**Hand-over after the visit to the sheet-metal shop**

The customer cuts steel with compressed air on a laser. Bottled gas costs him too much, and his workshop air is wet and too weak. He wants one skid-mounted screw compressor package that makes, cleans and dries the air, set down and connected in a day. We expect to sell 200 a year. It is a middle-priced product: buyers compare offers, but a spoilt lens costs them more than a small saving.

**Air**
- At least 3.8 m³/min of free air, all day, over two shifts.
- Piercing takes up to 6 m³/min for half a minute. The outlet must not fall below 14 bar even then.
- Pressure dew point 10 °C or lower. No oil or dust that would foul a lens.
- His hose ends in a G1 male thread (ISO 228) and weighs about 5 kg.

**Place**
- Floor space 2.8 x 1.9 m, under a 2.6 m beam.
- Dusty shop, up to 35 °C. An operator works beside the machine: below 80 dB(A) at one metre.
- Supply is 380 V, three phases and neutral, 50 Hz, fused at 100 A, from a lockable isolator on the wall.

**Handling**
- It arrives by fork truck, which lifts 2,000 kg at the reach this footprint needs. Its forks are 150 x 50 mm and spread to 1,500 mm over their outer edges.

**Service**
- Filter elements must be changed without throwing away the stored air.
- The local inspector wants to look into both ends of any air storage vessel without cutting it.

The laser often idles between sheets, so the power drawn at part load matters to him.

# The design

**From the cutting head back to the compressor**

The outlet needs 14 bar during a burst. I set the working pressure at 16 bar, which leaves 2 bar to share between the burst and the losses in dryer, filters and pipes. Safety valves lift at 17.6 bar, and that is the load case for every vessel.

**Rotors and a motor with little to spare**

Compressing to 16 bar in one dry stage would heat the air to about 293 K x 2.24 = 656 K. Two dry stages need two air ends. I inject oil instead, which cools, seals and lubricates, and take it out again afterwards.

The rotors have five and six lobes in bores of 135 and 114 mm, 190 mm long. They sweep 1.64 litres a turn. At 3,000 rpm, with an estimated 86% delivered, that gives 4.2 m³/min. The motor drives the male rotor directly through a jaw coupling.

Ideal power is 0.0707 m³/s x 101 kPa x 3.5 x (16.8^0.286 - 1) = 31 kW. At an assumed 75% efficiency the shaft takes 41 kW. A 37 kW permanent-magnet motor with a service factor of 1.15 gives 42.5 kW. A 30 kW motor gives 34.5 kW, but even 3.8 m³/min needs 37 kW.

A fixed-speed motor would keep turning at full speed while the laser idles. An inverter slows it first. Only then does the intake valve shut and the separator vent down to about 2.4 bar.

**Storing the burst**

A burst takes (6 - 4.24) x 0.5 = 0.88 m³ more than the compressor makes. From a 300 litre receiver that costs 2.9 bar, which fails. From 810 litres it costs 1.1 bar and leaves 0.9 bar for losses. This receiver stands after the dryer, so its air is ready to use. A second one of the same size stands before the dryer, where air cools and drops water.

Both are 762 mm in diameter with 6 mm walls of P355. Hoop stress is 1.76 x 756 / 12 = 111 MPa. The heads' knuckles are the worse place: 1.76 x 675 x 1.32 / 12 = 131 MPa, against a yield of 355. Each shell has a G2 inspection opening near either seam.

**Tanks beside the cabinet, not under it**

Lying tanks under the compressor would fit below the beam, but would raise it by some 850 mm and put the controller about 2.1 m up. Standing tanks keep it near 1.25 m. From the left, the skid carries cabinet, receivers and dryer. It is a welded frame of 120 mm channels under a 5 mm deck, with fork tubes 192 x 72 mm inside, 1,240 mm apart.

**Holding 0.05 mm at the discharge end**

Each rotor has a roller bearing at both ends for side load and angular-contact bearings for thrust. The gas load on the male is estimated at 9 kN sideways and 4 kN endways, still to be tested. The thrust bearings have 0.5 mm of play in their bores, so the rollers alone carry the side load. Shims set the discharge gap of 0.05 mm. The housings are grey iron, and the rotor bores, bearing seats and dowel holes of the rotor housing are cut in one setting.

**Getting the oil back**

Air and oil swirl into a 273 mm separator holding 16 litres of oil, and a glass-fibre element catches the mist. Its lid carries 1.76 x π/4 x 232² = 74 kN on eight M16 bolts, 59 MPa in each. The bending of the lid itself, weakened by its ports, has still to be worked out before release. A minimum pressure valve opens at 5.3 bar, so pressure to drive the oil builds up before air goes on to the cooler. A wax thermostat sends cold oil past the cooler.

**Heat, dust and noise in one cabinet**

A 550 mm fan pushes 1.6 m³/s up through a combined oil and air cooler and out of the roof. Carrying 44 kW, that air warms by 44 / (1.6 x 1.15) = 24 K. It enters through washable mats. Three side panels, a strip of the roof and the upper part of the rear panel are lined with 20 mm foam. Motor and air end stand on six rubber mounts, and two hoses carry hot air and oil across them. Two thin hoses, 6 mm outside, bring oil back from the separator's element and air to the intake valve. Steel lines of that size would flex with the mounts, and a crack would spray hot oil and air at up to 16 bar into the cabinet. The thin hoses are PTFE in steel braid, rated for 40 bar at 200 °C. That covers the 17.6 bar of the safety valves and the 110 °C at which the controller stops the machine. The switchgear has its own sealed bay with a filtered inlet.

**Drying without spending air**

A desiccant dryer reaches a far lower dew point but typically spends 15% of its air: 4.24 x 0.85 = 3.6 m³/min, too little. A refrigerated dryer spends none and suits a limit of 10 °C. One filter stands before it and three after. Ball valves at both receivers shut this group off, and a third valve vents it.

**Making two hundred a year**

- Most cabinet and dryer sheets are laser-cut or punched, then bent and powder-coated. None needs a press tool of its own.
- Air-end housings and bell are sand castings with draft and 3 mm of stock on their main machined faces.
- Filter heads and bowls, 800 of each a year, justify a gravity die.
- Rotors are 42CrMo4, turned, milled and ground. Small valve parts are turned from brass or aluminium bar.
- Vessel shells are rolled and welded to dished heads, the receivers' on backing rings.

Motor, inverter, bearings, seals, cooler core, fans, refrigeration units, filter elements, hoses and switchgear are bought.

**Order of assembly**

Skid, plinth and vessels are welded and painted first. The rotors enter their housing together, because their lobes interlock. Discharge housing, bearings, covers, bell and motor follow, and the finished train goes onto its mounts. Electrical bay, air filter, separator, steel pipes and the two thin hoses come next, while the cabinet is open from above. Then the posts go up, and the roof comes down with cooler and fan already in it. The other hoses, dryer, panels, receivers and the outer air line finish the job.

**Check against the brief**

- Flow of 3.8 m³/min: 4.2 calculated; to be tested.
- 14 bar in a burst: 14.9 before losses; to be tested.
- Dew point, oil and dust: to be tested.
- Hose: met, by a ball valve with an Rp1 female thread, which has the size and pitch of G1. Its support of the 5 kg hose is to be tested.
- Space: met, at about 2,460 x 1,670 x 2,310 mm over latch knobs, a swung valve lever and lifting lugs.
- Noise: estimated at 72 dB(A); to be tested.
- Shop at 35 °C, dust and two shifts: to be tested.
- Supply: met, at 74 + 2.4 + 5.6 = 82 A.
- Mass: specified at 1,500 kg dry, but estimated nearer 1,650. Both meet 2,000; to be weighed.
- Forks: met, at 1,390 mm over their outer edges.
- Set down and connected in a day: not shown yet; to be timed on the first machine.
- Changing elements with the receivers full: met, as ball valves shut off the line filters, and another at the cabinet's outlet holds the air back while the separator's lid and its pipe are off.
- Inspection: openings fitted; the inspector's consent is still needed.
- Part-load power: to be tested.
- Price: not costed.

Weak spots remain. At 16 bar the motor works inside its service factor, with little more than 1 kW to spare if the assumed efficiency holds. Below 73% it is overloaded at any speed, because torque follows pressure. The shaft torque must be measured before we release the design; above 136 Nm the package needs a larger motor. One of the thin hoses passes only 11 mm above the screws of the minimum pressure valve, and the other also carries the cable of the intake valve's solenoid, so both must be checked for sag and chafing on the first machine. The two panels facing the receivers have only 144 mm between cabinet and shells, and tilt just 5.5° before they lift off.

design.py (build123d, millimetres) builds the pieces and their assembly, and ends with product, the parts list, where each made piece names the folder of its shop programs. Its other words: bodies: what moves as one, the first standing still; joins: how the copies of a body hold; joints: a tree, each at 0 in the pose drawn; stops: copies that meet at the end of a range; couples: gears, screws, belts and cables; springs: their two ends; order: each copy with the way it comes from, and how far; show: about six seconds of the product at work; yearly: how many are made in a year; spec: the ratings, loads, sizes and flows of such a product; drives: what moves each axis; tools: tool points with their payload; harnesses: wires and cables with their ends, holds and runs, cut to length; fills: oil, gas, sand, potting or vacuum in a vessel, not drawn. Part 1 of 9:

FILE: design.py
"""Skid-mounted screw compressor package: 37 kW, 16 bar, with two receivers and a refrigerated dryer."""

import math
from collections import namedtuple
from copy import deepcopy
from functools import cache
from itertools import pairwise

from build123d import *


# ============================================================ sizes

# The rotors sweep 1.64 litres a turn, which gives 4.24 m3/min at 3000 rpm with 86% of it delivered. At 16 bar and an isentropic
# efficiency of 75% the shaft takes 41 kW, 131 Nm and 78 A: within the motor's service factor (136 Nm) and the inverter's 91 A.
WORKING_BAR, RELIEF_BAR, OIL_LITRES, OIL_CELSIUS = 16, 17.6, 16, 85

# Castings, fits, seals and springs
DRAFT, CAST_R, EDGE_R, STOCK_R = 2, 4, 3, 2  # draft, inside fillet, outside edge, fillet that is machined away
STOCK, SPOT_STOCK, DIE_STOCK = 3, 2, 1.5  # for machining: in sand, over spot faces, in dies
PRESS, JOURNAL_PRESS, PILOT_GAP, SLIDE_GAP = 0.03, 0.017, 0.1, 0.08  # on the diameter; journals are m5, pilots H7/f7
GROOVE_W, GROOVE_DEPTH = 1.4, 0.75  # for O-rings, in cords
Ring = namedtuple("Ring", "bore cord")
Coil = namedtuple("Coil", "wire outer coils free fitted")

# Skid
SKID_L, SKID_W, DECK_Z, DECK_T = 2450, 1650, 125, 5
BEAM_H, BEAM_W, BEAM_T = DECK_Z - DECK_T, 50, 5  # channel section
CROSS_BEAM_X = (975, 1285, 1585, 1915)
FORK_X, FORK_W, FORK_H, FORK_T, FORK_R = (565, 1805), 200, 80, 4, 6
ANCHOR_BAR, MOUNT_PAD = (35, 95, 20, 16), (35, 60, 10, 8)  # width, length, thickness, thread; under deck and plinth
WELD_GAP, SOCKET_GAP = 0.4, 0.25

# Compressor cabinet
CAB_X, CAB_Y, CAB_W, CAB_L = 510, 1000, 1000, 1280
FLOOR_Z, EAVE_Z, ROOF_Z = 220, 1365, 1400
SHEET_T, ROOF_T, PLINTH_T, CORNER_GAP = 1.5, 2, 4, 0.5
PLINTH_LIP, PLINTH_BOLT_GRID = 80, (884, 1100)
STIFFENER, STIFFENER_Y = (980, 40, 60, 3), (733, 1120)  # length, width, height, wall
POST_W, MID_POST_W, POST_H = 125, 80, EAVE_Z - FLOOR_Z
WALL_D, POST_D, REBATE, SCREW_IN, TAB_W, TAB_AT = 30, 32, 15, 18, 44, 65
PANEL_GAP, PANEL_TOP_GAP = 3, 6
HEADER_Z, CONSOLE_Z, HEADER_SCREW_Z = 1213, 1116, (1245, 1335)
END_BAY, SIDE_BAY = CAB_W - 2 * POST_W, (CAB_L - 2 * POST_W - MID_POST_W) / 2
Panel = namedtuple("Panel", "w h latches")  # latches: how far apart the two latches, and the two pegs, stand
END_PANEL = Panel(END_BAY - 2 * PANEL_GAP, HEADER_Z - PANEL_TOP_GAP - FLOOR_Z, 356)
SIDE_PANEL = Panel(SIDE_BAY - 2 * PANEL_GAP, EAVE_Z - PANEL_GAP - FLOOR_Z, 250)
DOOR = Panel(SIDE_PANEL.w, CONSOLE_Z - PANEL_TOP_GAP - FLOOR_Z, 250)
LATCH_DROP, PEG_D, PEG_HOLE, PANEL_TILT, PANEL_LIFT = 47, 8, 9.6, 12, 30
NARROW_TILT = 5.5  # of the two panels behind the receivers
DEVICE_D, DEVICE_HOLE = 22, 22.5  # IEC 60947-5-1 panel devices
CELLS, CELL_PITCH, FIELD_X, FIELD_Z = (6, 12), (50, 51), 165, 600
CELL_HOLE, CELL_SLOT, CELL_SLOT_AT, CELL_SLOT_TILT = 20, (27, 4.5), (3, 20), -20
LOUVRE, LOUVRES, LOUVRE_PITCH, LOUVRE_Z = (340, 14, 6), 12, 19, 420
LINING_T, SEAL_W = 20, 12
Mat = namedtuple("Mat", "w h bars stud_pitch")
INLET_MAT, DOOR_MAT = Mat(680, 660, 3, 440), Mat(400, 280, 2, 200)
MAT_T, MAT_STAND_OFF, MAT_BAR_W, MAT_BAR_T = 22, 12, 20, 2  # a rim keeps the mat off the sheet, so that all of it filters
TONGUE_W, TONGUE_T, TONGUE_RAMP = 20, 4, (7, 2.5)
ROOF_LINING, ROOF_LINING_X = (230, 1200), 170  # beside the cooler
RECESS_W, RECESS_H, RECESS_Z, RECESS_SILL, RECESS_TILT = 340, 205, 1142, 14, 15
CONTROLLER, CONTROLLER_CUTOUT, CONTROLLER_X, STOP_X = (205, 160), (176, 132), -50, 90
CONTROLLER_DEPTH, LAMP_DEPTH, STOP_CONTACTS, SWITCH_CONTACTS = 45, 45, (32, 46), (50, 55)  # contact blocks: width, depth
STOP_TRAVEL = 4
CABLE_HOLE, CABLE_HOLE_AT = 46, (90, 52)
OUTLET_X, OUTLET_HOLE, OUTLET_PIPE_D, GROMMET_SQUEEZE = 768, 58, 42, 2
OUTLET_SPANNER, OUTLET_FLAT_L, OUTLET_RELIEF = 36, 24, 4.5
GRILLE_SLOT, GRILLE_PITCH, GRILLE = (104, 12), (114, 15), (5, 46)
REAR_SLOT, REAR_PITCH, REAR_SLOTS = (90, 12), (98, 16), (3, 38)  # two fields, the second inlet

# Cooler and fan
COOLER_X, COOLER_Y, COOLER_Z = 630, 950, 1293
CORE_W, CORE_L, CORE_T, TANK_D, TANK_WALL = 600, 700, 90, 55, 20
OIL_PORT_X, CORE_TUBES, CORE_PITCH, TANK_END_WALL, TANK_INNER_WALL = 520, 18, 30, 28, 8
COOLER_SPLIT, TORCH_GAP = 75, 30  # oil and air have tanks of their own, each welded all round
OIL_TANK, AIR_TANK = (-CORE_W / 2, COOLER_SPLIT - TORCH_GAP / 2), (COOLER_SPLIT + TORCH_GAP / 2, CORE_W / 2)
RAIL_L, RAIL_W, RAIL_T = 1200, 32, 3
RAIL_Z = COOLER_Z - CORE_T / 2
SHROUD_H, FAN_D, FAN_T, FAN_RPM = 110, 550, 2, 1380  # 1.6 m3/s against 220 Pa carry 44 kW away with a rise of 24 K

# Drive train
AXIS_X, ISOLATOR_H, ISOLATOR_PITCH = 620, 60, 96
MOTOR_H, MOTOR_FEET, MOTOR_FOOT_C, MOTOR_FOOT_T = 180, (279, 241), 121, 22  # IEC 180M feet
MOTOR_FLANGE, MOTOR_FLANGE_T, MOTOR_SPIGOT, MOTOR_PCD = 350, 15, 250, 300  # IEC FF300 flange
MOTOR_SHAFT, MOTOR_SHAFT_L, MOTOR_L, MOTOR_Y, MOTOR_RPM = 48, 110, 540, 975, 3000
TERMINAL_BOX, BOX_R, BOX_Y, BOX_Z, BOX_WALL, BOX_SCREW_IN = (170, 160), 14, -180, (160, 250), 5, 11  # BOX_Z: floor and rim
ENTRY_Z, STUD_X, STUD_Z, STUD_PITCH, STUD_L = 184, 52, 186, 32, 16
AXIS_Z = FLOOR_Z + ISOLATOR_H + MOTOR_H
BELL_L, BELL_T, BELL_R, BELL_SPIGOT, BELL_PCD = 215, 20, 120, 130, 186
BELL_MOUTH_R, BELL_WALL, BELL_RECESS, BELL_FLOOR_D, BELL_PAD_Z, BELL_PAD = 131, 11, 6, 208, 140, (56, 105)
SIGHT_SLOT_W, SIGHT_SLOT_X, SIGHT_SLOT_Y = 8, 108, range(78, 160, 20)  # too narrow for a finger
HUB_D, HUB_L, HUB_GAP, CLAW_ANGLE, SPIDER_W, SPIDER_PLAY = 95, 50, 26, 25, 20, 0.5  # jaw coupling 42; the play on each side lets the shafts grow
KEYS = {48: (14, 9, 5.5, 3.8), 35: (10, 8, 5, 3.3)}  # DIN 6885: width, height, depth in shaft, in hub
KEY_L = 40
WASHERS = {12: (24, 13, 2.5), 16: (30, 17, 3)}  # ISO 7089: outside, bore, thickness

# Air end
CENTRES, MALE_R, FEMALE_R, ROTOR_L = 99, 67.5, 57, 190  # the radii are those of the bores
MALE_LOBES, FEMALE_LOBES, WRAP = 5, 6, 300
MESH_GAP, TIP_GAP, SUCTION_GAP, DISCHARGE_GAP, NECK_GAP = 0.08, 0.06, 0.2, 0.05, 0.15
LOBE_RATIO = MALE_LOBES / FEMALE_LOBES
MALE_PITCH_R, FEMALE_PITCH_R = (CENTRES * n / (MALE_LOBES + FEMALE_LOBES) for n in (MALE_LOBES, FEMALE_LOBES))
LEADING_R, TRAILING_R = MALE_R - TIP_GAP - MALE_PITCH_R, 3  # the two arcs that meet at a lobe's tip
CREST_R, LAST_ROLL = FEMALE_R - TIP_GAP - FEMALE_PITCH_R, 5  # on both edges of a female tooth; so many degrees off the line of centres it reaches the lobe's root
HOUSING_WALL, FLANGE_RIM, FLANGE_T, SUCTION_WALL, SPIGOT_H = 13, 38, 25, 60, 5
RIB_Y, RIB_W = (15, 55), 15
INLET_AT, INLET_D, INLET_PAD, INLET_PAD_R, INLET_FLOOR = (55, 50, 118), 96, 150, 16, 35
SUCTION_RECESS, SUCTION_THROAT = 12, (50, 55)
MALE_SUCTION, FEMALE_SUCTION = (56, 24, -35, -235), (46, 16, 220, 190)  # axial ports: radius, width, first angle, arc
FOOT_AT, FOOT_PAD, EYE_AT = (50, 122, -100), (100, 56), (0, 177, 103)
BEARING_END, COVER_RADII, COVER_T = 131, (68, 59), 14
DOME_H, DOME_WALL, OIL_ROOM, RING_LAND = 26, 7, 3, 5  # RING_LAND: how far a shoulder or cover laps an outer ring
SEAL_COVER_D, SEAL_COVER_T, SEAL_COVER_PCD, SEAL_COVER_RING, SEAL_COVER_RING_Z = 120, 12, 100, Ring(76, 2.5), -7
DISCHARGE_AT, DISCHARGE_DUCT_AT, DISCHARGE_BOSS_W, INJECTION_AT = (57, 54, -112), (63, 0, -50), 52, (-112, 115, 0)
OPENING_ANGLE, WINDOW_R, WINDOW_DEPTH = 104, 3.2, 14  # a pocket opens with its lobe so far before the line of centres: a volume ratio of 5
TONGUE_LAP, TONGUE_R, WING_W, WING_END = 0.5, 9, 7, 5  # the port's tongue laps both bores; its wings end so far before the line of centres
BOLT_RIM, OILWAY_RIM, OILWAY_RIB, OILWAY_D, OILWAY_RING = 22, 18, 22, 6.8, Ring(8, 2)
NOZZLE, NOZZLE_DEPTH, INJECTION_D = (8, 8, 1.2), 23, 5  # NOZZLE: thread, length, bore
SUCTION_FEED_Y, RETURN_Y, NECK_FEED_Y, NECK_GROOVE = -20, 100, 13, (6, 2)
HOUSING_SEAL, COVER_SEAL = (MALE_R + 7, FEMALE_R + 7, 2.5), (49, 40, 2)  # radii round the rotors, cord
Bearing = namedtuple("Bearing", "bore outside width")
NU2208, NU2308, B7308 = Bearing(40, 80, 23), Bearing(40, 90, 33), Bearing(40, 90, 23)
NU2206, NU2306, B7306 = Bearing(30, 62, 20), Bearing(30, 72, 27), Bearing(30, 72, 19)
ROLLING_ELEMENTS, THRUST_PLAY = 12, 0.5  # the thrust bearings are free in their bores, and leave the side load to the rollers
MALE_ROWS, FEMALE_ROWS, RACE_SHOULDER = 3, 2, 2.5  # matched thrust bearings: the last of each set faces the others, and holds its rotor off the discharge face
MALE_CLAMP, FEMALE_CLAMP = Bearing(80, 90, 4), Bearing(62, 72, 31)  # ground at assembly, so that the cover nips the outer rings by 0.03
SHAFT_SEAL, SLEEVE, KM8, KM6 = Bearing(40, 62, 8), Bearing(35, 40, 30), Bearing(40, 58, 9), Bearing(30, 45, 7)
MALE_SHIM, FEMALE_SHIM = Bearing(40, 50, 1), Bearing(30, 42, 1)  # DIN 988; picked to set the discharge gap
MALE_NECK, FEMALE_NECK, NECK_L = 50, 38, 25
FINE_PITCH, THREAD_RELIEF, GRINDING_RELIEF, CENTRE_HOLE = 1.5, (3, 2.3), (2.5, 0.6), (4, 8.5)  # reliefs: width, under the diameter; DIN 332 A
AIR_END_FOOT_T, AIR_END_FOOT_SPAN, AIR_END_BOLT_PITCH = 6, 190, 44

# Intake valve and filter
INTAKE_H, INTAKE_R, INTAKE_FLANGE_T, INTAKE_DRAFT, INTAKE_RING = 160, 57, 14, 1.25, Ring(108, 3)
INTAKE_FLANGE, INTAKE_PCD, INTAKE_RIB, INTAKE_WEB, CONTROL_BOSS = 152, 120, 15, 14, (28, 45)
CHAMBER_D, THROAT_D, THROAT_Z, INTAKE_SEAT_Z = 100, 76, 118, 150
INTAKE_COVER_D, INTAKE_COVER_T, INTAKE_COVER_BORE, INTAKE_COVER_RING, INTAKE_HOSE_D, HOSE_SPIGOT_L = 136, 10, 66, Ring(96, 2.5), 76, 40
HOSE_GROOVE_D, HOSE_GROOVES = 74, [(30, 33), (36, 39)]  # the clip presses the hose into these
INTAKE_CYLINDER, CYLINDER_D, INTAKE_BORE, INTAKE_ROD = (15, 67, 75), 56, 40, 10  # bottom, ceiling and top of the cylinder
INTAKE_PISTON_Z, INTAKE_PORT_Z, INTAKE_PISTON_RING = (32, 44), 28.5, Ring(36, 2.5)
INTAKE_LID, LID_WASHER, LID_HEAD = Bearing(45, 54, 12), Bearing(45, 52, 2), 6  # M45 x 1.5; DIN 7603
DISC_D, DISC_T, DISC_STEM, DISC_GUIDE_L, DISC_RING = 82, 8, (16, 48), 40, Ring(72, 2)
DISC_TRAVEL, PISTON_OVERTRAVEL = 12, 1
DISC_SPRING = Coil(1.2, 20, 14, 85, INTAKE_SEAT_Z - DISC_T - INTAKE_CYLINDER[2])
PISTON_SPRING = Coil(1.6, 24, 3, 30, INTAKE_CYLINDER[1] - INTAKE_PISTON_Z[1])
AIR_FILTER_D, AIR_FILTER_Y, AIR_FILTER_Z, AIR_FILTER_FOOT, BRACKET_T = 200, 1040, 880, 120, 6
CANISTER_Y, CANISTER_WALL, DUST_CAP_L, DUST_CAP_LAP = (-205, 97), 4, 65, 15
CARTRIDGE_D, CARTRIDGE_BORE, CARTRIDGE_END, PLEATS, PLEAT_DEPTH = 150, 90, 12, 40, 24

# Separator and its valves
SEP_X, SEP_Y, SEP_D, SEP_T, SEP_Z, SEP_L = 240, 1340, 273, 6, 430, 550
SEP_CROWN, SEP_KNUCKLE, SEP_SKIRT = 235, 45, 25
SEP_FLANGE_D, SEP_FLANGE_T, SEP_PCD, SEP_RING, SEP_FOOT_R, SEP_FOOT_T = 360, 20, 320, Ring(222, 5), 170, 5
ELEMENT_D, ELEMENT_L, ELEMENT_RIM, ELEMENT_RING, BAFFLE_D, BAFFLE_T, BAFFLE_L = 150, 230, (190, 4), Ring(172, 3), 176, 2, 250
MPV_W, MPV_CHAMFER, MPV_SEAT_Z, MPV_BORE, MPV_LIFT, MPV_PORT_Z, BLOWDOWN_Z = 90, 14, 42, 42, 8, 58, 32
MPV_PISTON_L, MPV_NOSE, MPV_POCKET, MPV_RING, MPV_RING_Z = 74, (26, 30), (30, 38), Ring(38, 2.5), 45  # diameter, length
CHECK_D, CHECK_T, CHECK_STEM, CHECK_GUIDE_L, CHECK_RING = 36, 7, (12, 20), 30, Ring(28, 2)
MPV_H = MPV_SEAT_Z + CHECK_T + MPV_PISTON_L + MPV_LIFT
MPV_SPRING = Coil(4, 28, 5, 56, MPV_POCKET[1] + MPV_LIFT)  # it opens at 5.3 bar
CHECK_SPRING = Coil(0.8, 11, 5, 22, CHECK_GUIDE_L - CHECK_STEM[1])
CAP_D, CAP_T, CAP_PCD, CAP_PILOT, CAP_RING = 74, 12, 58, 9, Ring(26, 2.5)
BLOCK_X, BLOCK_W, BLOCK_H, GALLERY_D = (-40, 145), 90, 90, 42
SPOOL_D, SPOOL_L, SPOOL_TRAVEL, SPOOL_END, OIL_FILTER_X = 30, 45, 10, 75, 90
SPOOL_LAP, SPOOL_WALL, SPOOL_WEB, WAX_D = 2, 2, (20, 25), 8
FILTER_GASKET, FILTER_FEED_D, FILTER_FEED_R = (71, 62), 14, 23.5  # a W962 spin-on's gasket; the feed lies within it
THERMOSTAT_SPRING = Coil(2, 24.5, 7, 80, SPOOL_TRAVEL / 2 + SPOOL_WEB[0] - BLOCK_X[0] - CAP_PILOT)

# Receivers
TANK_X, TANK_Y, TANK_OD, TANK_T = 1535, (390, 1250), 762, 6
SHELL_Z, SHELL_L, HEAD_CROWN, HEAD_KNUCKLE, HEAD_SKIRT, WELD_BEVEL = 500, 1500, 675, 130, 40, 5
LEG_ANGLE, LEG_W, LEG_T, LEG_R, LEG_BOLT_R, LEG_HOLE = (205, 275), 115, 8, (205, 240, 350), 300, 20  # LEG_R: top inside, foot inside, outside
GIRTH_BEAD, SOCKET_FLARE = (16, 2.5), 8  # GIRTH_BEAD: width, height
ROOT_GAP, BACKING_W, BACKING_T = 3, 30, 4  # the girth seams are welded right through, onto backing rings
LUG_R, LUG_TAPER, LUG_H, LUG_T, LUG_HOLE = 30, 12, 72, 12, 28
INLET_Z, OUTLET_Z, GAUGE_Z, RELIEF_Z, PLATE_Z = 750, 1765, 1645, 1800, 1395
PLATE_W, PLATE_H, PLATE_OFF, PLATE_T, NAMEPLATE_T = 130, 108, 25, 3, 1
SOCKET_OUT, SOCKET_IN, GAUGE_SOCKET_OUT, DRAIN_SOCKET_OUT = 30, 14, 55, 40
GAUGE_D, GAUGE_RISE, GAUGE_Z0, GAUGE_Z1, ARBOR_D = 100, 28, 22, 60, 3
DRAIN_ANGLE, OUTLET_ANGLE, OUTLET_DROOP, TAIL_BEND = 295, 12, 4, 60
HOSE_D, HOSE_BORE, TAIL_L, FERRULE_L = 30, 20, 90, 42
TAIL_R, HOSE_STRAIGHT = 45, 30  # of the hot-oil hoses

# Line filters
FILTER_W, FILTER_HEAD_D, FILTER_HEAD_Z, FILTER_BELT, FILTER_CROWN_D, FILTER_SKIRT_D = 100, 110, (-52, 38), 25, 86, 100
BOWL_D, BOWL_L, BOWL_COLLAR = 88, 158, (96, 8)
BOWL_THREAD, BOWL_PITCH, BOWL_NECK, BOWL_BORE, BOWL_FLOOR, BOWL_SEAL, BOWL_RING, BOWL_RING_Z = 84, 2, 22, 73, 18, (86, 8), Ring(82, 2.5), -3.5
BOWL_ROOT, BOWL_RELIEF = 81, (-11, -7)  # the thread's relief
FILTER_RECESS, FILTER_GALLERY, FILTER_BOSS_D, ELEMENT_THREAD = 26, (76, 18), 38, 27  # FILTER_GALLERY: diameter, ceiling
FILTER_STAND_T = 6

# Dryer
DRY_X, DRY_Y0, DRY_W, DRY_L = 2200, 10, 450, 900
DRY_FLOOR_Z, DRY_KNEE_Z, DRY_TOP_Z, DRY_SLOPE = 250, 760, 905, 115
DRY_FOOT_D, DRY_FLOOR_H, DRY_BASE_T, DRY_RETURN, DRY_LIP = 70, 30, 2, 100, 28
DRY_H, DRY_KNEE = DRY_TOP_Z - SHEET_T - DRY_FLOOR_Z, DRY_KNEE_Z - DRY_FLOOR_Z
DRY_SCREW_Y, DRY_SCREW_Z = 82, (45, 430)
VENT_SLOT, VENT_PITCH, VENTS, VENT_AT = (52, 8), (66, 16), (7, 22), (398, 203)
FASCIA_T, FASCIA_GAUGE_X, FASCIA_LAMP_X, FASCIA_SWITCH_X, FASCIA_GAUGE_D = 1, -150, (25, 80), 152, 62
CONDENSER, DRY_FAN_D = (90, 480, 390), 300
EXCHANGER, EXCHANGER_Z, EXCHANGER_STAND_T, DRY_PORT_X, DRY_PORT_Z = (300, 150, 300), 300, 4, 100, 550

# Threads
Pipe = namedtuple("Pipe", "d pitch length bore flats boss core")  # ISO 228
G8, G4, G2 = Pipe(9.73, 0.907, 8, 4, 14, 18, 8.8), Pipe(13.16, 1.337, 12, 6, 19, 25, 11.8), Pipe(20.96, 1.814, 14, 14, 27, 32, 19)
G34, G1 = Pipe(26.44, 1.814, 16, 19, 32, 38, 24.5), Pipe(33.25, 2.309, 18, 25, 41, 45, 30.75)
G2_INCH = Pipe(59.61, 2.309, 24, 52, 70, 76, 57)
TAP_DRILL = {4: 3.3, 5: 4.2, 6: 5, 8: 6.8, 10: 8.5, 12: 10.2, 16: 14}
PITCH = {4: 0.7, 5: 0.8, 6: 1, 8: 1.25, 10: 1.5, 12: 1.75, 16: 2}
CLEAR = {4: 4.5, 5: 5.5, 6: 6.6, 8: 9, 10: 11, 12: 13.5, 16: 17.5}
SPOT_FACE = {8: 15, 10: 18, 12: 20, G8: 16, G1: 48}
STUD_FLANGE_D, STUD_FLANGE_T = 13, 1.5  # of weld studs
CLINCH_HOLE, TAPPING_PILOT, RIVET_HOLE, NIPPLE_HEX = 8.7, 3.7, 3.3, 12
TUBE_SEAT, CHECK_VALVE_L, CUP_L, SOLDER_GAP, BRANCH_D = 12, 26, 10, 0.1, 6
SADDLE_L, SADDLE_T, SADDLE_LIFT, BRANCH_BORE = 24, 1, 4, 4.2
CLIP_T, CLIP_SCREW = 1, Pos(0, 16)
SWIVEL_L, TUBE_UNION_L, TUBE_UNION_STOP, LONG_NIPPLE_L, TEE_L, TEE_BRANCH = 44, 40, 4, 64, 60, 32
VALVE_L, TRANSDUCER_L, PROBE_L = {G1: 80, G2: 60}, 60, 26

# ============================================================ places

X, Y, Z = Vector(1, 0, 0), Vector(0, 1, 0), Vector(0, 0, 1)
HOME, FLIP = Location(), Rot(180, 0, 0)


def at(origin, z=Z, x=None):
    """A place whose z axis, and x axis if given, point as named."""
    return Location(Plane(origin=origin, z_dir=z, x_dir=x or (Y if abs(z.X) > 0.99 else X - z * z.X)))


def facing(origin, out):
    """A place on a wall: z out of it, y upward."""
    return at(origin, out, Z.cross(out))


def spot(place, x=0, y=0, z=0):
    return (place * Pos(x, y, z)).position


def way(place, local=Z):
    return spot(place, *local) - place.position


def aimed(place, x):
    """The same place, turned about its z until its x points as named."""
    return at(place.position, way(place), x)


def compass(angle):
    return X.rotate(Axis.Z, angle)


def raised(places, height):
    return [p * Pos(0, 0, height) for p in places]


def far_side(places, t):
    """The same places on the far side of a sheet, pointing away from it."""
    return [p * FLIP for p in raised(places, -t)]


def on(frames, places):
    return [f * p for f in frames for p in places]


def seen_from(frame, places):
    return on([frame.inverse()], places)


def grid(dx, dy, place=HOME):
    """The corners of a rectangle, or the ends of a line if one side is 0."""
    return [place * Pos(x, y) for x in sorted({-dx / 2, dx / 2}) for y in sorted({-dy / 2, dy / 2})]


def circle(d, count, place=HOME, start=45):
    return [place * Rot(0, 0, start + 360 * k / count) * Pos(d / 2, 0) for k in range(count)]


def radial(r, angle, z):
    """A place on a vessel: z outward, x upward."""
    return at(compass(angle) * r + Z * z, compass(angle), Z)


def elbow_end(pipe, street=False):
    """Where the next fitting seats on an elbow."""
    return at(((3 if street else 2) * pipe.length, 0, 2 * pipe.length), X, Z)


def dish_height(r, d, t, crown, knuckle, skirt):
    """How far the outside of a dished head stands from its seam, r from the axis."""
    centre = d / 2 - t - knuckle
    if r <= centre * (crown + t) / (crown - knuckle):
        return skirt + math.sqrt((crown + t) ** 2 - r**2) - math.sqrt((crown - knuckle) ** 2 - centre**2)
    return skirt + math.sqrt((knuckle + t) ** 2 - (r - centre) ** 2)


Holes = namedtuple("Holes", "places d depth thread pitch thread_depth flat through", defaults=(0, 0, 0, False, False))


def drilled(d, depth, *places, **how):
    """Holes that go down the z of each place: to a drill's point, flat or through."""
    return Holes(places, d, depth, **how)


def tapped(d, depth, *places, through=False):
    """Metric threads; blind ones are drilled three pitches deeper."""
    return Holes(places, TAP_DRILL[d], depth + 3 * PITCH[d] * (not through), d, PITCH[d], depth, through=through)


def ported(pipe, *places, through=0, depth=0):
    """ISO 228 ports: through a wall of that thickness, or blind, and flat if a depth is given."""
    thread = through or pipe.length + 2
    return Holes(places, pipe.core, through or depth or round(thread + 2 * pipe.pitch), pipe.d, pipe.pitch, thread, bool(depth) or pipe == G1, bool(through))


ALONG_X, ALONG_Y = at((0, 0, 0), X), at((0, 0, 0), Y)
NIPPLE_END = Pos(0, 0, NIPPLE_HEX)

# Cabinet
CAB_X0, CAB_X1, CAB_Y0, CAB_Y1 = CAB_X - CAB_W / 2, CAB_X + CAB_W / 2, CAB_Y - CAB_L / 2, CAB_Y + CAB_L / 2
PLINTH, ROOF = Pos(CAB_X, CAB_Y, FLOOR_Z), Pos(CAB_X, CAB_Y, ROOF_Z)
PLINTH_HOLES = grid(*PLINTH_BOLT_GRID, Pos(CAB_X, CAB_Y, DECK_Z))
STIFFENERS = [Pos(CAB_X, y, FLOOR_Z - PLINTH_T - STIFFENER[2] / 2) for y in STIFFENER_Y]
POSTS = [Pos(x, y, FLOOR_Z) * Rot(0, 0, 90 * k) for k, (x, y) in enumerate([(CAB_X0, CAB_Y0), (CAB_X1, CAB_Y0), (CAB_X1, CAB_Y1), (CAB_X0, CAB_Y1)])]
MID_POSTS = [Pos(CAB_X0, CAB_Y, FLOOR_Z) * Rot(0, 0, -90), Pos(CAB_X1, CAB_Y, FLOOR_Z) * Rot(0, 0, 90)]
POST_TABS, MID_POST_TABS = [Pos(TAB_AT, SCREW_IN), Pos(SCREW_IN, TAB_AT) * Rot(0, 0, -90)], [Pos(0, SCREW_IN)]
POST_FEET = on(POSTS, POST_TABS) + on(MID_POSTS, MID_POST_TABS)
SIDE_TABS = [post * POST_TABS[1 - k % 2] for k, post in enumerate(POSTS)] + on(MID_POSTS, MID_POST_TABS)  # those under the roof's two lips
POST_HEADS, ROOF_NUTS = on(raised(SIDE_TABS, POST_H), [FLIP]), raised(SIDE_TABS, POST_H + ROOF_T)
BAY_Y = [CAB_Y + side * (SIDE_BAY + MID_POST_W) / 2 for side in (-1, 1)]
FRONT_AT, REAR_AT, DOOR_AT = facing((CAB_X, CAB_Y0, FLOOR_Z), -Y), facing((CAB_X, CAB_Y1, FLOOR_Z), Y), facing((CAB_X0, BAY_Y[0], FLOOR_Z), -X)
SIDES_AT = [facing((CAB_X0, BAY_Y[1], FLOOR_Z), -X), *(facing((CAB_X1, y, FLOOR_Z), X) for y in BAY_Y)]
PANELS = [(FRONT_AT, END_PANEL), (REAR_AT, END_PANEL), (DOOR_AT, DOOR), *((p, SIDE_PANEL) for p in SIDES_AT)]


def latch_holes(panel):
    return grid(panel.latches, 0, Pos(0, panel.h - LATCH_DROP))


def peg_holes(panel):
    return grid(panel.latches, 0, at((0, 0, -SCREW_IN), Y))


def mat_bars(mat):
    return [Pos((k / (mat.bars - 1) - 0.5) * (mat.w - MAT_BAR_W), 0) for k in range(mat.bars)]


def mat_holes(mat):
    return on(mat_bars(mat), grid(0, mat.stud_pitch))


def end_holes(width, bottom):
    """In the end flanges of a fixed panel, where it meets the posts."""
    return [at((side * width / 2, z - bottom, -SCREW_IN), X * -side) for side in (-1, 1) for z in HEADER_SCREW_Z]


LATCHES = [place * p for place, panel in PANELS for p in latch_holes(panel)]
PEGS = [place * p for place, panel in PANELS for p in peg_holes(panel)]
SEALS = [place * p for place, panel in PANELS for p in grid(panel.w + 2 - SEAL_W, 0, Pos(0, 0, -POST_D))]
TOP_SEALS = [place * Pos(0, panel.h, -SCREW_IN) for place, panel in PANELS]
*INLET_MAT_FACES, DOOR_MAT_FACE = (p * Pos(0, z - FLOOR_Z, -SHEET_T - MAT_T) * FLIP for p, z in ((FRONT_AT, FIELD_Z), (REAR_AT, FIELD_Z), (DOOR_AT, LOUVRE_Z)))
MAT_STUDS = on(INLET_MAT_FACES, mat_holes(INLET_MAT)) + on([DOOR_MAT_FACE], mat_holes(DOOR_MAT))
FIELDS = grid(2 * FIELD_X, 0, Pos(0, FIELD_Z - FLOOR_Z))
HEADERS = [p * Pos(0, HEADER_Z - FLOOR_Z) for p in (FRONT_AT, REAR_AT)]
CONSOLE = DOOR_AT * Pos(0, CONSOLE_Z - FLOOR_Z)
HEADER_HOLES = on(HEADERS, end_holes(END_BAY, HEADER_Z)) + on([CONSOLE], end_holes(SIDE_BAY, CONSOLE_Z))
RECESS = CONSOLE * Pos(0, RECESS_Z - CONSOLE_Z, -SHEET_T)
RECESS_TOP = RECESS_SILL + RECESS_H * math.tan(math.radians(RECESS_TILT))
DESK = Pos(0, RECESS_H / 2, -(RECESS_SILL + RECESS_TOP) / 2) * Rot(-RECESS_TILT, 0, 0)
CONTROLLER_AT, STOP_AT = RECESS * DESK * Pos(CONTROLLER_X, -6), RECESS * DESK * Pos(STOP_X, -6)
CONTROLLER_HOLES = grid(CONTROLLER[0] - 14, CONTROLLER[1] - 30)
CABLE_ENTRY = POSTS[0] * facing((CABLE_HOLE_AT[0], 0, CABLE_HOLE_AT[1]), -Y)
OUTLET_ENTRY = facing((OUTLET_X, CAB_Y0, COOLER_Z), -Y)

# Cooler
COOLER = Pos(COOLER_X, COOLER_Y, COOLER_Z)
COOLER_TANKS = [COOLER * at((0, side * CORE_L / 2, 0), Y * side) for side in (-1, 1)]
TANK_AIR, TANK_OIL = Pos(OUTLET_X - COOLER_X, 0, TANK_D), Pos(OIL_PORT_X - COOLER_X, 0, TANK_D)
TANK_HOLES = [at((side * CORE_W / 2, y, TANK_D / 2), X * side) for side in (-1, 1) for y in (-22, 22)]
OIL_TANK_DRILLING = [ported(G34, TANK_OIL, through=TANK_WALL), tapped(8, 16, *TANK_HOLES[:2])]
AIR_TANK_DRILLING = [ported(G1, TANK_AIR, through=TANK_WALL), tapped(8, 16, *TANK_HOLES[2:])]
OIL_TANK_ROOM, AIR_TANK_ROOM = (OIL_TANK[0] + TANK_END_WALL, OIL_TANK[1] - TANK_INNER_WALL), (AIR_TANK[0] + TANK_INNER_WALL, AIR_TANK[1] - TANK_END_WALL)
COOLER_HOLES = on(COOLER_TANKS, TANK_HOLES)
RAILS = [Pos(COOLER_X + side * CORE_W / 2, CAB_Y, (RAIL_Z + ROOF_Z - ROOF_T) / 2) * Rot(0, 90 - 90 * side, 0) for side in (1, -1)]
RAIL_SPAN = CORE_W + 2 * SCREW_IN + 2
RAIL_HOLES = [p for span in (RAIL_L - 60, 380) for p in grid(RAIL_SPAN, span, Pos(COOLER_X, CAB_Y, ROOF_Z - ROOF_T))]
SHROUD = Pos(COOLER_X, COOLER_Y, RAIL_Z - SHROUD_H) * FLIP
SHROUD_HOLES = grid(RAIL_SPAN, CORE_L - 100, Pos(COOLER_X, COOLER_Y, RAIL_Z) * FLIP)
RAIL_NUTS = far_side(sorted(RAIL_HOLES + SHROUD_HOLES, key=lambda p: p.position.X < COOLER_X), RAIL_T)
FAN_STRUT = SHROUD * Pos(0, 0, 0.2 * FAN_D) * Rot(0, 0, -135)
BAFFLES = grid(0, CORE_L + TANK_D, COOLER * Pos(0, 0, CORE_T / 2))


def fan_holes(d):
    return grid(d + 20, d + 20)


# Drive train
MOTOR = Pos(AXIS_X, MOTOR_Y, AXIS_Z)
AIR_END = MOTOR * Pos(0, BELL_L + SUCTION_WALL, 0)
DISCHARGE_END = AIR_END * Pos(0, ROTOR_L, 0)
OUTLET_COVER = DISCHARGE_END * Pos(0, BEARING_END, 0)
MALE_AXIS, FEMALE_AXIS = ALONG_Y, Pos(CENTRES, 0, 0) * ALONG_Y
MALE, FEMALE = AIR_END * MALE_AXIS, AIR_END * FEMALE_AXIS
MOTOR_HUB = MOTOR * ALONG_Y * Pos(0, 0, MOTOR_SHAFT_L)
ROTOR_HUB = MOTOR_HUB * Pos(0, 0, HUB_GAP) * FLIP
SHAFT_END = MOTOR_SHAFT_L + HUB_GAP - BELL_L - SUCTION_WALL
SEAL_COVER = MALE * Pos(0, 0, -SUCTION_WALL - SPIGOT_H) * FLIP
MALE_NUT_Z, FEMALE_NUT_Z = (ROTOR_L + BEARING_END - clamp.width for clamp in (MALE_CLAMP, FEMALE_CLAMP))
MALE_STACK, FEMALE_STACK = NU2308.width + MALE_ROWS * B7308.width, NU2306.width + FEMALE_ROWS * B7306.width
MALE_SEATS = [MALE * Pos(0, 0, z) for z in (-NECK_L - NU2208.width, MALE_NUT_Z - MALE_STACK, MALE_NUT_Z)]
FEMALE_SEATS = [FEMALE * Pos(0, 0, z) for z in (-NECK_L - NU2206.width, FEMALE_NUT_Z - FEMALE_STACK, FEMALE_NUT_Z)]
MOTOR_FOOT_HOLES = grid(*MOTOR_FEET, Pos(0, -MOTOR_FOOT_C - MOTOR_FEET[1] / 2, -MOTOR_H))
MOTOR_FLANGE_HOLES = circle(MOTOR_PCD, 4, ALONG_Y * FLIP)
BELL_HOLES = circle(BELL_PCD, 4, at((0, -SUCTION_WALL, 0), -Y))
SEAL_COVER_HOLES = circle(SEAL_COVER_PCD, 6, start=0)
AIR_END_FOOT = AIR_END * Pos(FOOT_AT)
AIR_END_FOOT_HOLES = grid(AIR_END_BOLT_PITCH, 0, FLIP)
AIR_END_MOUNTS = grid(AIR_END_FOOT_SPAN, 0, Pos(0, 0, -MOTOR_H - FOOT_AT[2]))
MOTOR_SEATS, AIR_END_SEATS = on([MOTOR], raised(MOTOR_FOOT_HOLES, MOTOR_FOOT_T)), on([AIR_END_FOOT], raised(AIR_END_MOUNTS, AIR_END_FOOT_T))
ISOLATORS = raised(on([MOTOR], MOTOR_FOOT_HOLES) + on([AIR_END_FOOT], AIR_END_MOUNTS), -ISOLATOR_H)
ISOLATOR_HOLES = on(ISOLATORS, grid(0, ISOLATOR_PITCH))


def round_rotors(male_r, female_r, male_angles, female_angles):
    """Places round both rotor axes, pointing along them."""
    return [MALE_AXIS * Pos(compass(a) * male_r) for a in male_angles] + [FEMALE_AXIS * Pos(compass(a) * female_r) for a in female_angles]


def key_seat(d):
    """The floor of the keyway in a shaft, in its hub's frame."""
    return at((d / 2 - KEYS[d][2], 0, -HUB_L / 2), X, Z)


def thrust_seats(nut, bearing, rows):
    """The places of a set of thrust bearings under its lock nut; the last is turned round."""
    return [*(nut * Pos(0, 0, -k * bearing.width) for k in range(rows, 1, -1)), nut * FLIP]


HUB_SCREW = at((HUB_D / 2, 0, -HUB_L / 2), X)
BOLT_ANGLES = (80, 145, 215, 280), (90, 30, -30, -90)
FLANGE_HOLES = round_rotors(MALE_R + BOLT_RIM, FEMALE_R + BOLT_RIM, *BOLT_ANGLES)
DOWEL_HOLES = round_rotors(MALE_R + BOLT_RIM, FEMALE_R + BOLT_RIM, (112,), (-60,))
COVER_HOLES = round_rotors(COVER_RADII[0] - 10, COVER_RADII[1] - 10, *BOLT_ANGLES)
OILWAYS = round_rotors(MALE_R + OILWAY_RIM, FEMALE_R + OILWAY_RIM, (180,), (0,))  # to the bearings, and back from them
FEED_X, RETURN_X = 2 - MALE_R - FLANGE_RIM, CENTRES + FEMALE_R + FLANGE_RIM - 2
HOUSING_PLUGS = [at((FEED_X, SUCTION_FEED_Y, 0), -X), at((RETURN_X, RETURN_Y, 0), X)]
DISCHARGE_PLUGS = [at((FEED_X, NECK_FEED_Y, 0), -X), at((RETURN_X, NECK_FEED_Y, 0), X)]
BEARING_DRAIN = FEMALE_AXIS * Pos(FEMALE_NECK / 2 + 7, 0, BEARING_END - FEMALE_CLAMP.width - FEMALE_STACK - OIL_ROOM)
DISCHARGE_PORT, INJECTION_PORT = at(DISCHARGE_AT, -Z), at(INJECTION_AT, -X)
PROBE_PORT = at((DISCHARGE_AT[0], BEARING_END, -78), Y)
SCAVENGE_PORT = Pos(-48, 90, 88)
SIGHT_SLOTS = [[at((side * SIGHT_SLOT_X, y, 0), X * side, Z * side) for y in SIGHT_SLOT_Y] for side in (-1, 1)]
BELL_BORE = [  # the motor's recess, the floor for the screw heads, the air end's register
    *[(MOTOR_SPIGOT / 2 + 1, 0), (MOTOR_SPIGOT / 2, 1), (MOTOR_SPIGOT / 2, BELL_RECESS), (BELL_FLOOR_D / 2, BELL_RECESS), (BELL_FLOOR_D / 2, BELL_L - BELL_T)],
    *[(BELL_SPIGOT / 2, BELL_L - BELL_T), (BELL_SPIGOT / 2, BELL_L - 1), (BELL_SPIGOT / 2 + 1, BELL_L)],
]

# Holes of the air end
BELL_DRILLING = [
    tapped(16, BELL_T, *MOTOR_FLANGE_HOLES, through=True),
    drilled(CLEAR[12], BELL_T, *seen_from(MOTOR, on([AIR_END], on(BELL_HOLES, [FLIP]))), through=True),
]
HOUSING_PADS = [(Pos(INLET_AT), (INLET_PAD + 10, INLET_PAD + 10)), (Pos(FOOT_AT) * FLIP, (FOOT_PAD[0] + 10, FOOT_PAD[1] + 10))]
HOUSING_SEATS = [(G34.boss + 8, [INJECTION_PORT]), (28, [*HOUSING_PLUGS, SCAVENGE_PORT, Pos(EYE_AT)])]
HOUSING_BORES = [  # diameter, depth, mouth
    (2 * MALE_R, ROTOR_L, MALE_AXIS * Pos(0, 0, ROTOR_L)),
    (2 * FEMALE_R, ROTOR_L, FEMALE_AXIS * Pos(0, 0, ROTOR_L)),
    (NU2208.outside - 2 * RING_LAND, SUCTION_WALL, MALE_AXIS),
    (NU2208.outside - PRESS, SUCTION_WALL + SPIGOT_H - NECK_L, at((0, -SUCTION_WALL - SPIGOT_H, 0), -Y)),
    (NU2206.outside - PRESS, NECK_L + NU2206.width, FEMALE_AXIS),
]
DISCHARGE_BORES = [(MALE_AXIS, MALE_NECK, NU2308.outside, MALE_STACK + MALE_CLAMP.width), (FEMALE_AXIS, FEMALE_NECK, NU2306.outside, FEMALE_STACK + FEMALE_CLAMP.width)]  # neck, seat, its depth
THRUST_BORES = [(seat + THRUST_PLAY, depth - roller.width, axis * Pos(0, 0, BEARING_END)) for (axis, _, seat, depth), roller in zip(DISCHARGE_BORES, (NU2308, NU2306))]
HOUSING_DOWELS = drilled(8, 14, *raised(DOWEL_HOLES, ROTOR_L), flat=True)
HOUSING_OILWAYS = [
    *(drilled(OILWAY_D, ROTOR_L - plug.position.Y + 3, oilway * Pos(0, 0, ROTOR_L)) for oilway, plug in zip(OILWAYS, HOUSING_PLUGS)),
    drilled(OILWAY_D, CENTRES - FEED_X, HOUSING_PLUGS[0]),
    drilled(OILWAY_D, FLANGE_RIM, HOUSING_PLUGS[1]),
    drilled(INJECTION_D, -INJECTION_AT[0] - MALE_R + 2, INJECTION_PORT),  # 44 l/min
]
DISCHARGE_BOLTS = drilled(CLEAR[12], FLANGE_T, *raised(FLANGE_HOLES, FLANGE_T), through=True)
DISCHARGE_DOWELS = drilled(8, FLANGE_T + SPOT_STOCK, *raised(DOWEL_HOLES, FLANGE_T + SPOT_STOCK), through=True)
DISCHARGE_OILWAYS = [drilled(OILWAY_D, CENTRES - FEED_X, DISCHARGE_PLUGS[0]), drilled(OILWAY_D, RETURN_X - BEARING_DRAIN.position.X, DISCHARGE_PLUGS[1])]
DISCHARGE_OILWAYS += [drilled(OILWAY_D, BEARING_DRAIN.position.Y - NECK_FEED_Y + 3, BEARING_DRAIN), drilled(G4.bore, BEARING_END - DISCHARGE_AT[1], PROBE_PORT)]
DISCHARGE_DRILLING = [
    DISCHARGE_BOLTS,
    tapped(8, 18, *raised(COVER_HOLES, BEARING_END)),
    drilled(OILWAY_D, NECK_FEED_Y + 2, *on(OILWAYS, [FLIP])),
    drilled(OILWAY_RING.bore + 2 * OILWAY_RING.cord, GROOVE_DEPTH * OILWAY_RING.cord, *on(OILWAYS, [FLIP]), flat=True),
    drilled(G1.bore, DISCHARGE_AT[1] + 8, at(DISCHARGE_DUCT_AT, -Y)),
    ported(G1, DISCHARGE_PORT),
    drilled(G1.bore, DISCHARGE_DUCT_AT[2] - DISCHARGE_AT[2] - 4, DISCHARGE_PORT),
    ported(G4, PROBE_PORT),
]
COVER_BOLTS = drilled(CLEAR[8], COVER_T, *raised(COVER_HOLES, COVER_T), through=True)
SEAL_COVER_BOLTS = drilled(CLEAR[8], SEAL_COVER_T, *raised(SEAL_COVER_HOLES, SEAL_COVER_T), through=True)


def rotor_steps(bearing, neck, stack, shim, nut, nut_z):
    """(diameter, end) from the suction journal on: reliefs beside the shoulders, an oil groove round the discharge neck, a thread for the nut."""
    (wide, under), (groove, deep) = GRINDING_RELIEF, NECK_GROOVE
    feed, shoulder = ROTOR_L + NECK_FEED_Y, nut_z - stack - shim.width
    return [
        *[(bearing.bore + JOURNAL_PRESS, -NECK_L - wide), (bearing.bore - under, -NECK_L)],
        *[(neck - NECK_GAP, feed - groove / 2), (neck - 2 * deep, feed + groove / 2), (neck - NECK_GAP, shoulder)],
        *[(bearing.bore + JOURNAL_PRESS, nut_z - THREAD_RELIEF[0]), (nut.bore - THREAD_RELIEF[1], nut_z), (nut.bore, nut_z + nut.width + 3)],
    ]


SLEEVE_Z = -NECK_L - NU2208.width
MALE_STEPS = [(SLEEVE.bore, SLEEVE_Z - SLEEVE.width), (SLEEVE.bore + PRESS, SLEEVE_Z - GRINDING_RELIEF[0]), (SLEEVE.bore - GRINDING_RELIEF[1], SLEEVE_Z)]
MALE_STEPS += rotor_steps(NU2208, MALE_NECK, MALE_STACK, MALE_SHIM, KM8, MALE_NUT_Z)
FEMALE_END, FEMALE_STEPS = -NECK_L - NU2206.width - 1, rotor_steps(NU2206, FEMALE_NECK, FEMALE_STACK, FEMALE_SHIM, KM6, FEMALE_NUT_Z)

# Intake
INTAKE = AIR_END * Pos(INLET_AT)
INTAKE_HOLES, INTAKE_COVER_HOLES = grid(116, 116), circle(INTAKE_PCD, 4, start=0)
INTAKE_COVER, INTAKE_DISC = INTAKE * Pos(0, 0, INTAKE_H), INTAKE * Pos(0, 0, INTAKE_SEAT_Z)
CYLINDER_MOUTH, LID_Z = Pos(0, 0, INTAKE_CYLINDER[0]) * FLIP, INTAKE_CYLINDER[0] - LID_WASHER.width
CYLINDER_LEAD = CYLINDER_MOUTH * Pos(0, 0, -INTAKE_LID.width - 2)
CONTROL_PORT, SOLENOID_PORT = at((0, 78, INTAKE_PORT_Z), Y, -X), at((0, 20, 26), Y)
AIR_FILTER = Pos(INTAKE.position.X, AIR_FILTER_Y, AIR_FILTER_Z)
AIR_FILTER_HOLES = grid(0, 40, Pos(0, 0, -AIR_FILTER_FOOT) * FLIP)
FILTER_BRACKET = Pos(AXIS_X, AIR_FILTER_Y, AXIS_Z + BELL_PAD_Z)
FILTER_BRACKET_HOLES = grid(0, 40, FILTER_BRACKET)
INTAKE_HOSE = INTAKE_COVER * Pos(0, 0, INTAKE_COVER_T + 8)
INTAKE_HOSE_END = AIR_FILTER * at((0, 105, 0), Y)
BELL_DRILLING += [tapped(8, 15, *seen_from(MOTOR, FILTER_BRACKET_HOLES))]
HOUSING_DRILLING = [
    tapped(12, FLANGE_T + CAST_R, *raised(FLANGE_HOLES, ROTOR_L), through=True),
    tapped(12, BELL_T + CAST_R, *BELL_HOLES),
    tapped(8, 16, *seen_from(AIR_END, on([SEAL_COVER], SEAL_COVER_HOLES))),
    tapped(10, 20, *on([Pos(INLET_AT)], INTAKE_HOLES), Pos(EYE_AT)),
    tapped(12, 20, *on([Pos(FOOT_AT)], AIR_END_FOOT_HOLES)),
    ported(G34, INJECTION_PORT),
    ported(G8, *HOUSING_PLUGS),
    tapped(NOZZLE[0], NOZZLE_DEPTH + NOZZLE[1] + 2, HOUSING_PLUGS[0]),
    ported(G4, SCAVENGE_PORT),
    drilled(G4.bore, 45, SCAVENGE_PORT),
]
INTAKE_BOLTS = drilled(CLEAR[10], INTAKE_FLANGE_T, *raised(INTAKE_HOLES, INTAKE_FLANGE_T), through=True)
INTAKE_SEATS = [(SPOT_FACE[10], [*INTAKE_BOLTS.places, CONTROL_PORT]), (CYLINDER_D + 2, [CYLINDER_MOUTH]), (34, [Pos(0, 0, INTAKE_CYLINDER[2])])]
INTAKE_DRILLING = [
    INTAKE_BOLTS,
    tapped(6, 14, *raised(INTAKE_COVER_HOLES, INTAKE_H)),
    Holes([CYLINDER_MOUTH], INTAKE_LID.bore - FINE_PITCH, INTAKE_LID.width + 2, INTAKE_LID.bore, FINE_PITCH, INTAKE_LID.width - 1, flat=True),
    ported(G8, CONTROL_PORT),
    drilled(6, CONTROL_PORT.position.Y - INTAKE_BORE / 2 + 1, CONTROL_PORT),
    drilled(4, INTAKE_CYLINDER[2] - INTAKE_CYLINDER[1] + 1, Pos(13.5, 0, INTAKE_CYLINDER[2])),  # vents the spring room
]
INTAKE_COVER_BOLTS = drilled(CLEAR[6], INTAKE_COVER_T, *raised(INTAKE_COVER_HOLES, INTAKE_COVER_T), through=True)
DISC_VENT = drilled(3, DISC_STEM[0] / 2, at((DISC_STEM[0] / 2, 0, -DISC_T - 5), X))
LID_PIN_HOLES = drilled(5, LID_HEAD - 1, *grid(24, 0, Pos(0, 0, -LID_HEAD) * FLIP))  # for a pin spanner

# Separator
SEPARATOR = Pos(SEP_X, SEP_Y, SEP_Z)
SEP_DISH = (SEP_D, SEP_T, SEP_CROWN, SEP_KNUCKLE, SEP_SKIRT)
SEP_MOUTH = SEP_D / 2 + SOCKET_OUT
SEP_INLET = SEPARATOR * at((150, 95, 450), X, -Z)
SEP_OIL, SEP_GLASS, SEP_FILLER, SEP_RELIEF = (SEPARATOR * radial(SEP_MOUTH, a, z) for a, z in ((270, 270), (180, 210), (150, 270), (105, 330)))
SEP_DRAIN = SEPARATOR * at((0, 0, -dish_height(0, *SEP_DISH) - DRAIN_SOCKET_OUT), -Z, -X)
SEP_FEET = circle(2 * SEP_FOOT_R, 3, Pos(SEP_X, SEP_Y, FLOOR_Z), 0)
SEP_FLANGE = SEPARATOR * Pos(0, 0, SEP_L)
SEP_LID = SEP_FLANGE * Pos(0, 0, SEP_FLANGE_T)
SEP_LID_HOLES = circle(SEP_PCD, 8, start=22.5)
LID_OUTLET, LID_SCAVENGE, LID_SENSOR, LID_CONTROL = (Pos(x, y, SEP_FLANGE_T) for x, y in ((22, 0), (-48, 0), (-32, -42), (-32, 42)))
MPV = SEP_LID * LID_OUTLET * NIPPLE_END * Rot(0, 0, 35)
MPV_PORT, MPV_SENSOR, MPV_BLOWDOWN = at((MPV_W / 2, 0, MPV_PORT_Z), X), at((0, MPV_W / 2, MPV_PORT_Z), Y), at((0, -MPV_W / 2, BLOWDOWN_Z), -Y, Z)
BLOWDOWN_VALVE = MPV * MPV_BLOWDOWN * Pos(0, 0, SWIVEL_L) * Rot(0, 0, 20)  # on a union, as it has no room to turn over the lid

CHECK_DISC, MPV_PISTON = MPV * Pos(0, 0, MPV_SEAT_Z), MPV * Pos(0, 0, MPV_SEAT_Z + CHECK_T)
MPV_CAP, CAP_HOLES = Pos(0, 0, MPV_H), circle(CAP_PCD, 4)
OIL_BLOCK = Pos(spot(SEP_OIL, z=NIPPLE_HEX + BLOCK_W / 2))
BLOCK_IN, BLOCK_OUT = at((0, BLOCK_W / 2, 0), Y), at((BLOCK_X[1], 0, 0), X, -Z)
BLOCK_TO_COOLER, BLOCK_FROM_COOLER = Pos(0, 0, BLOCK_H / 2), Pos(SPOOL_L, 0, BLOCK_H / 2)
BLOCK_CAP, BLOCK_FILTER = at((BLOCK_X[0], 0, 0), -X), Pos(OIL_FILTER_X, 0, -BLOCK_H / 2) * FLIP
SPOOL = OIL_BLOCK * at((SPOOL_TRAVEL / 2, 0, 0), X)

# Holes of the separator and its valves
SEP_SOCKETS = [(G1, seen_from(SEPARATOR, [SEP_INLET, SEP_OIL, SEP_GLASS, SEP_FILLER])), (G34, seen_from(SEPARATOR, [SEP_RELIEF]))]
SEP_FLANGE_TAPS = tapped(16, SEP_FLANGE_T, *raised(SEP_LID_HOLES, SEP_FLANGE_T), through=True)
SEP_LID_DRILLING = [
    drilled(CLEAR[16], SEP_FLANGE_T, *raised(SEP_LID_HOLES, SEP_FLANGE_T), through=True),
    ported(G1, LID_OUTLET, through=SEP_FLANGE_T),
    ported(G4, LID_SCAVENGE, LID_SENSOR, LID_CONTROL, through=SEP_FLANGE_T),
]
MPV_DRILLING = [
    ported(G1, FLIP, MPV_PORT),
    drilled(G1.bore, MPV_SEAT_Z + 1, FLIP),
    ported(G4, MPV_SENSOR),
    drilled(G4.bore, MPV_W / 3, MPV_SENSOR),
    ported(G8, MPV_BLOWDOWN),
    drilled(G4.bore, MPV_W / 2 - 10, MPV_BLOWDOWN),
    drilled(G1.bore, MPV_W / 3, MPV_PORT),
    tapped(6, 14, *on([MPV_CAP], CAP_HOLES)),
]
GUIDE_VENT = drilled(3, MPV_NOSE[0] / 2, at((MPV_NOSE[0] / 2, 0, CHECK_GUIDE_L - 5), X))
CAP_BOLTS = drilled(CLEAR[6], CAP_T, *raised(CAP_HOLES, CAP_T), through=True)
CAP_VENT = drilled(3, CAP_T, Pos(0, 0, CAP_T), through=True)  # of the spring room
SPOOL_HOLES = drilled(6.5, SPOOL_WEB[1] - SPOOL_WEB[0], *circle(18.5, 6, Pos(0, 0, SPOOL_WEB[1])), through=True)
BLOCK_DRILLING = [
    drilled(SPOOL_D - 5, SPOOL_END - BLOCK_X[0], BLOCK_CAP, flat=True),
    ported(G1, BLOCK_IN, depth=(BLOCK_W - SPOOL_D) / 2 - 2),
    ported(G34, BLOCK_TO_COOLER, BLOCK_FROM_COOLER, depth=(BLOCK_H - SPOOL_D) / 2 - 2),
    drilled(FILTER_FEED_D, BLOCK_H / 2, BLOCK_FILTER * Pos(-FILTER_FEED_R, 0)),
    ported(G34, BLOCK_FILTER, BLOCK_OUT),
    drilled(G34.bore, BLOCK_H / 2 + 10, BLOCK_FILTER),
    drilled(G34.bore, BLOCK_X[1] - OIL_FILTER_X - 4, BLOCK_OUT),
    tapped(6, 14, *on([BLOCK_CAP], CAP_HOLES)),
]

# Hoses to the air end, which moves on its mounts: thread, the two seats, how far each end leads straight on, the corners between, the bends of the steel tails and their extra drop
Run = namedtuple("Run", "pipe start end leads via tails drop", defaults=((), (0, 0), 0))
AIR_ELBOWS = [aimed(DISCHARGE_END * DISCHARGE_PORT, compass(172)), SEP_INLET, aimed(COOLER_TANKS[1] * TANK_AIR, -Z)]
OIL_ELBOWS = [aimed(COOLER_TANKS[1] * TANK_OIL, -Z), aimed(COOLER_TANKS[0] * TANK_OIL, -Z), aimed(OIL_BLOCK * BLOCK_OUT, -Y), aimed(AIR_END * INJECTION_PORT, -Z)]
OIL_NIPPLES = [OIL_BLOCK * BLOCK_TO_COOLER, OIL_BLOCK * BLOCK_FROM_COOLER]
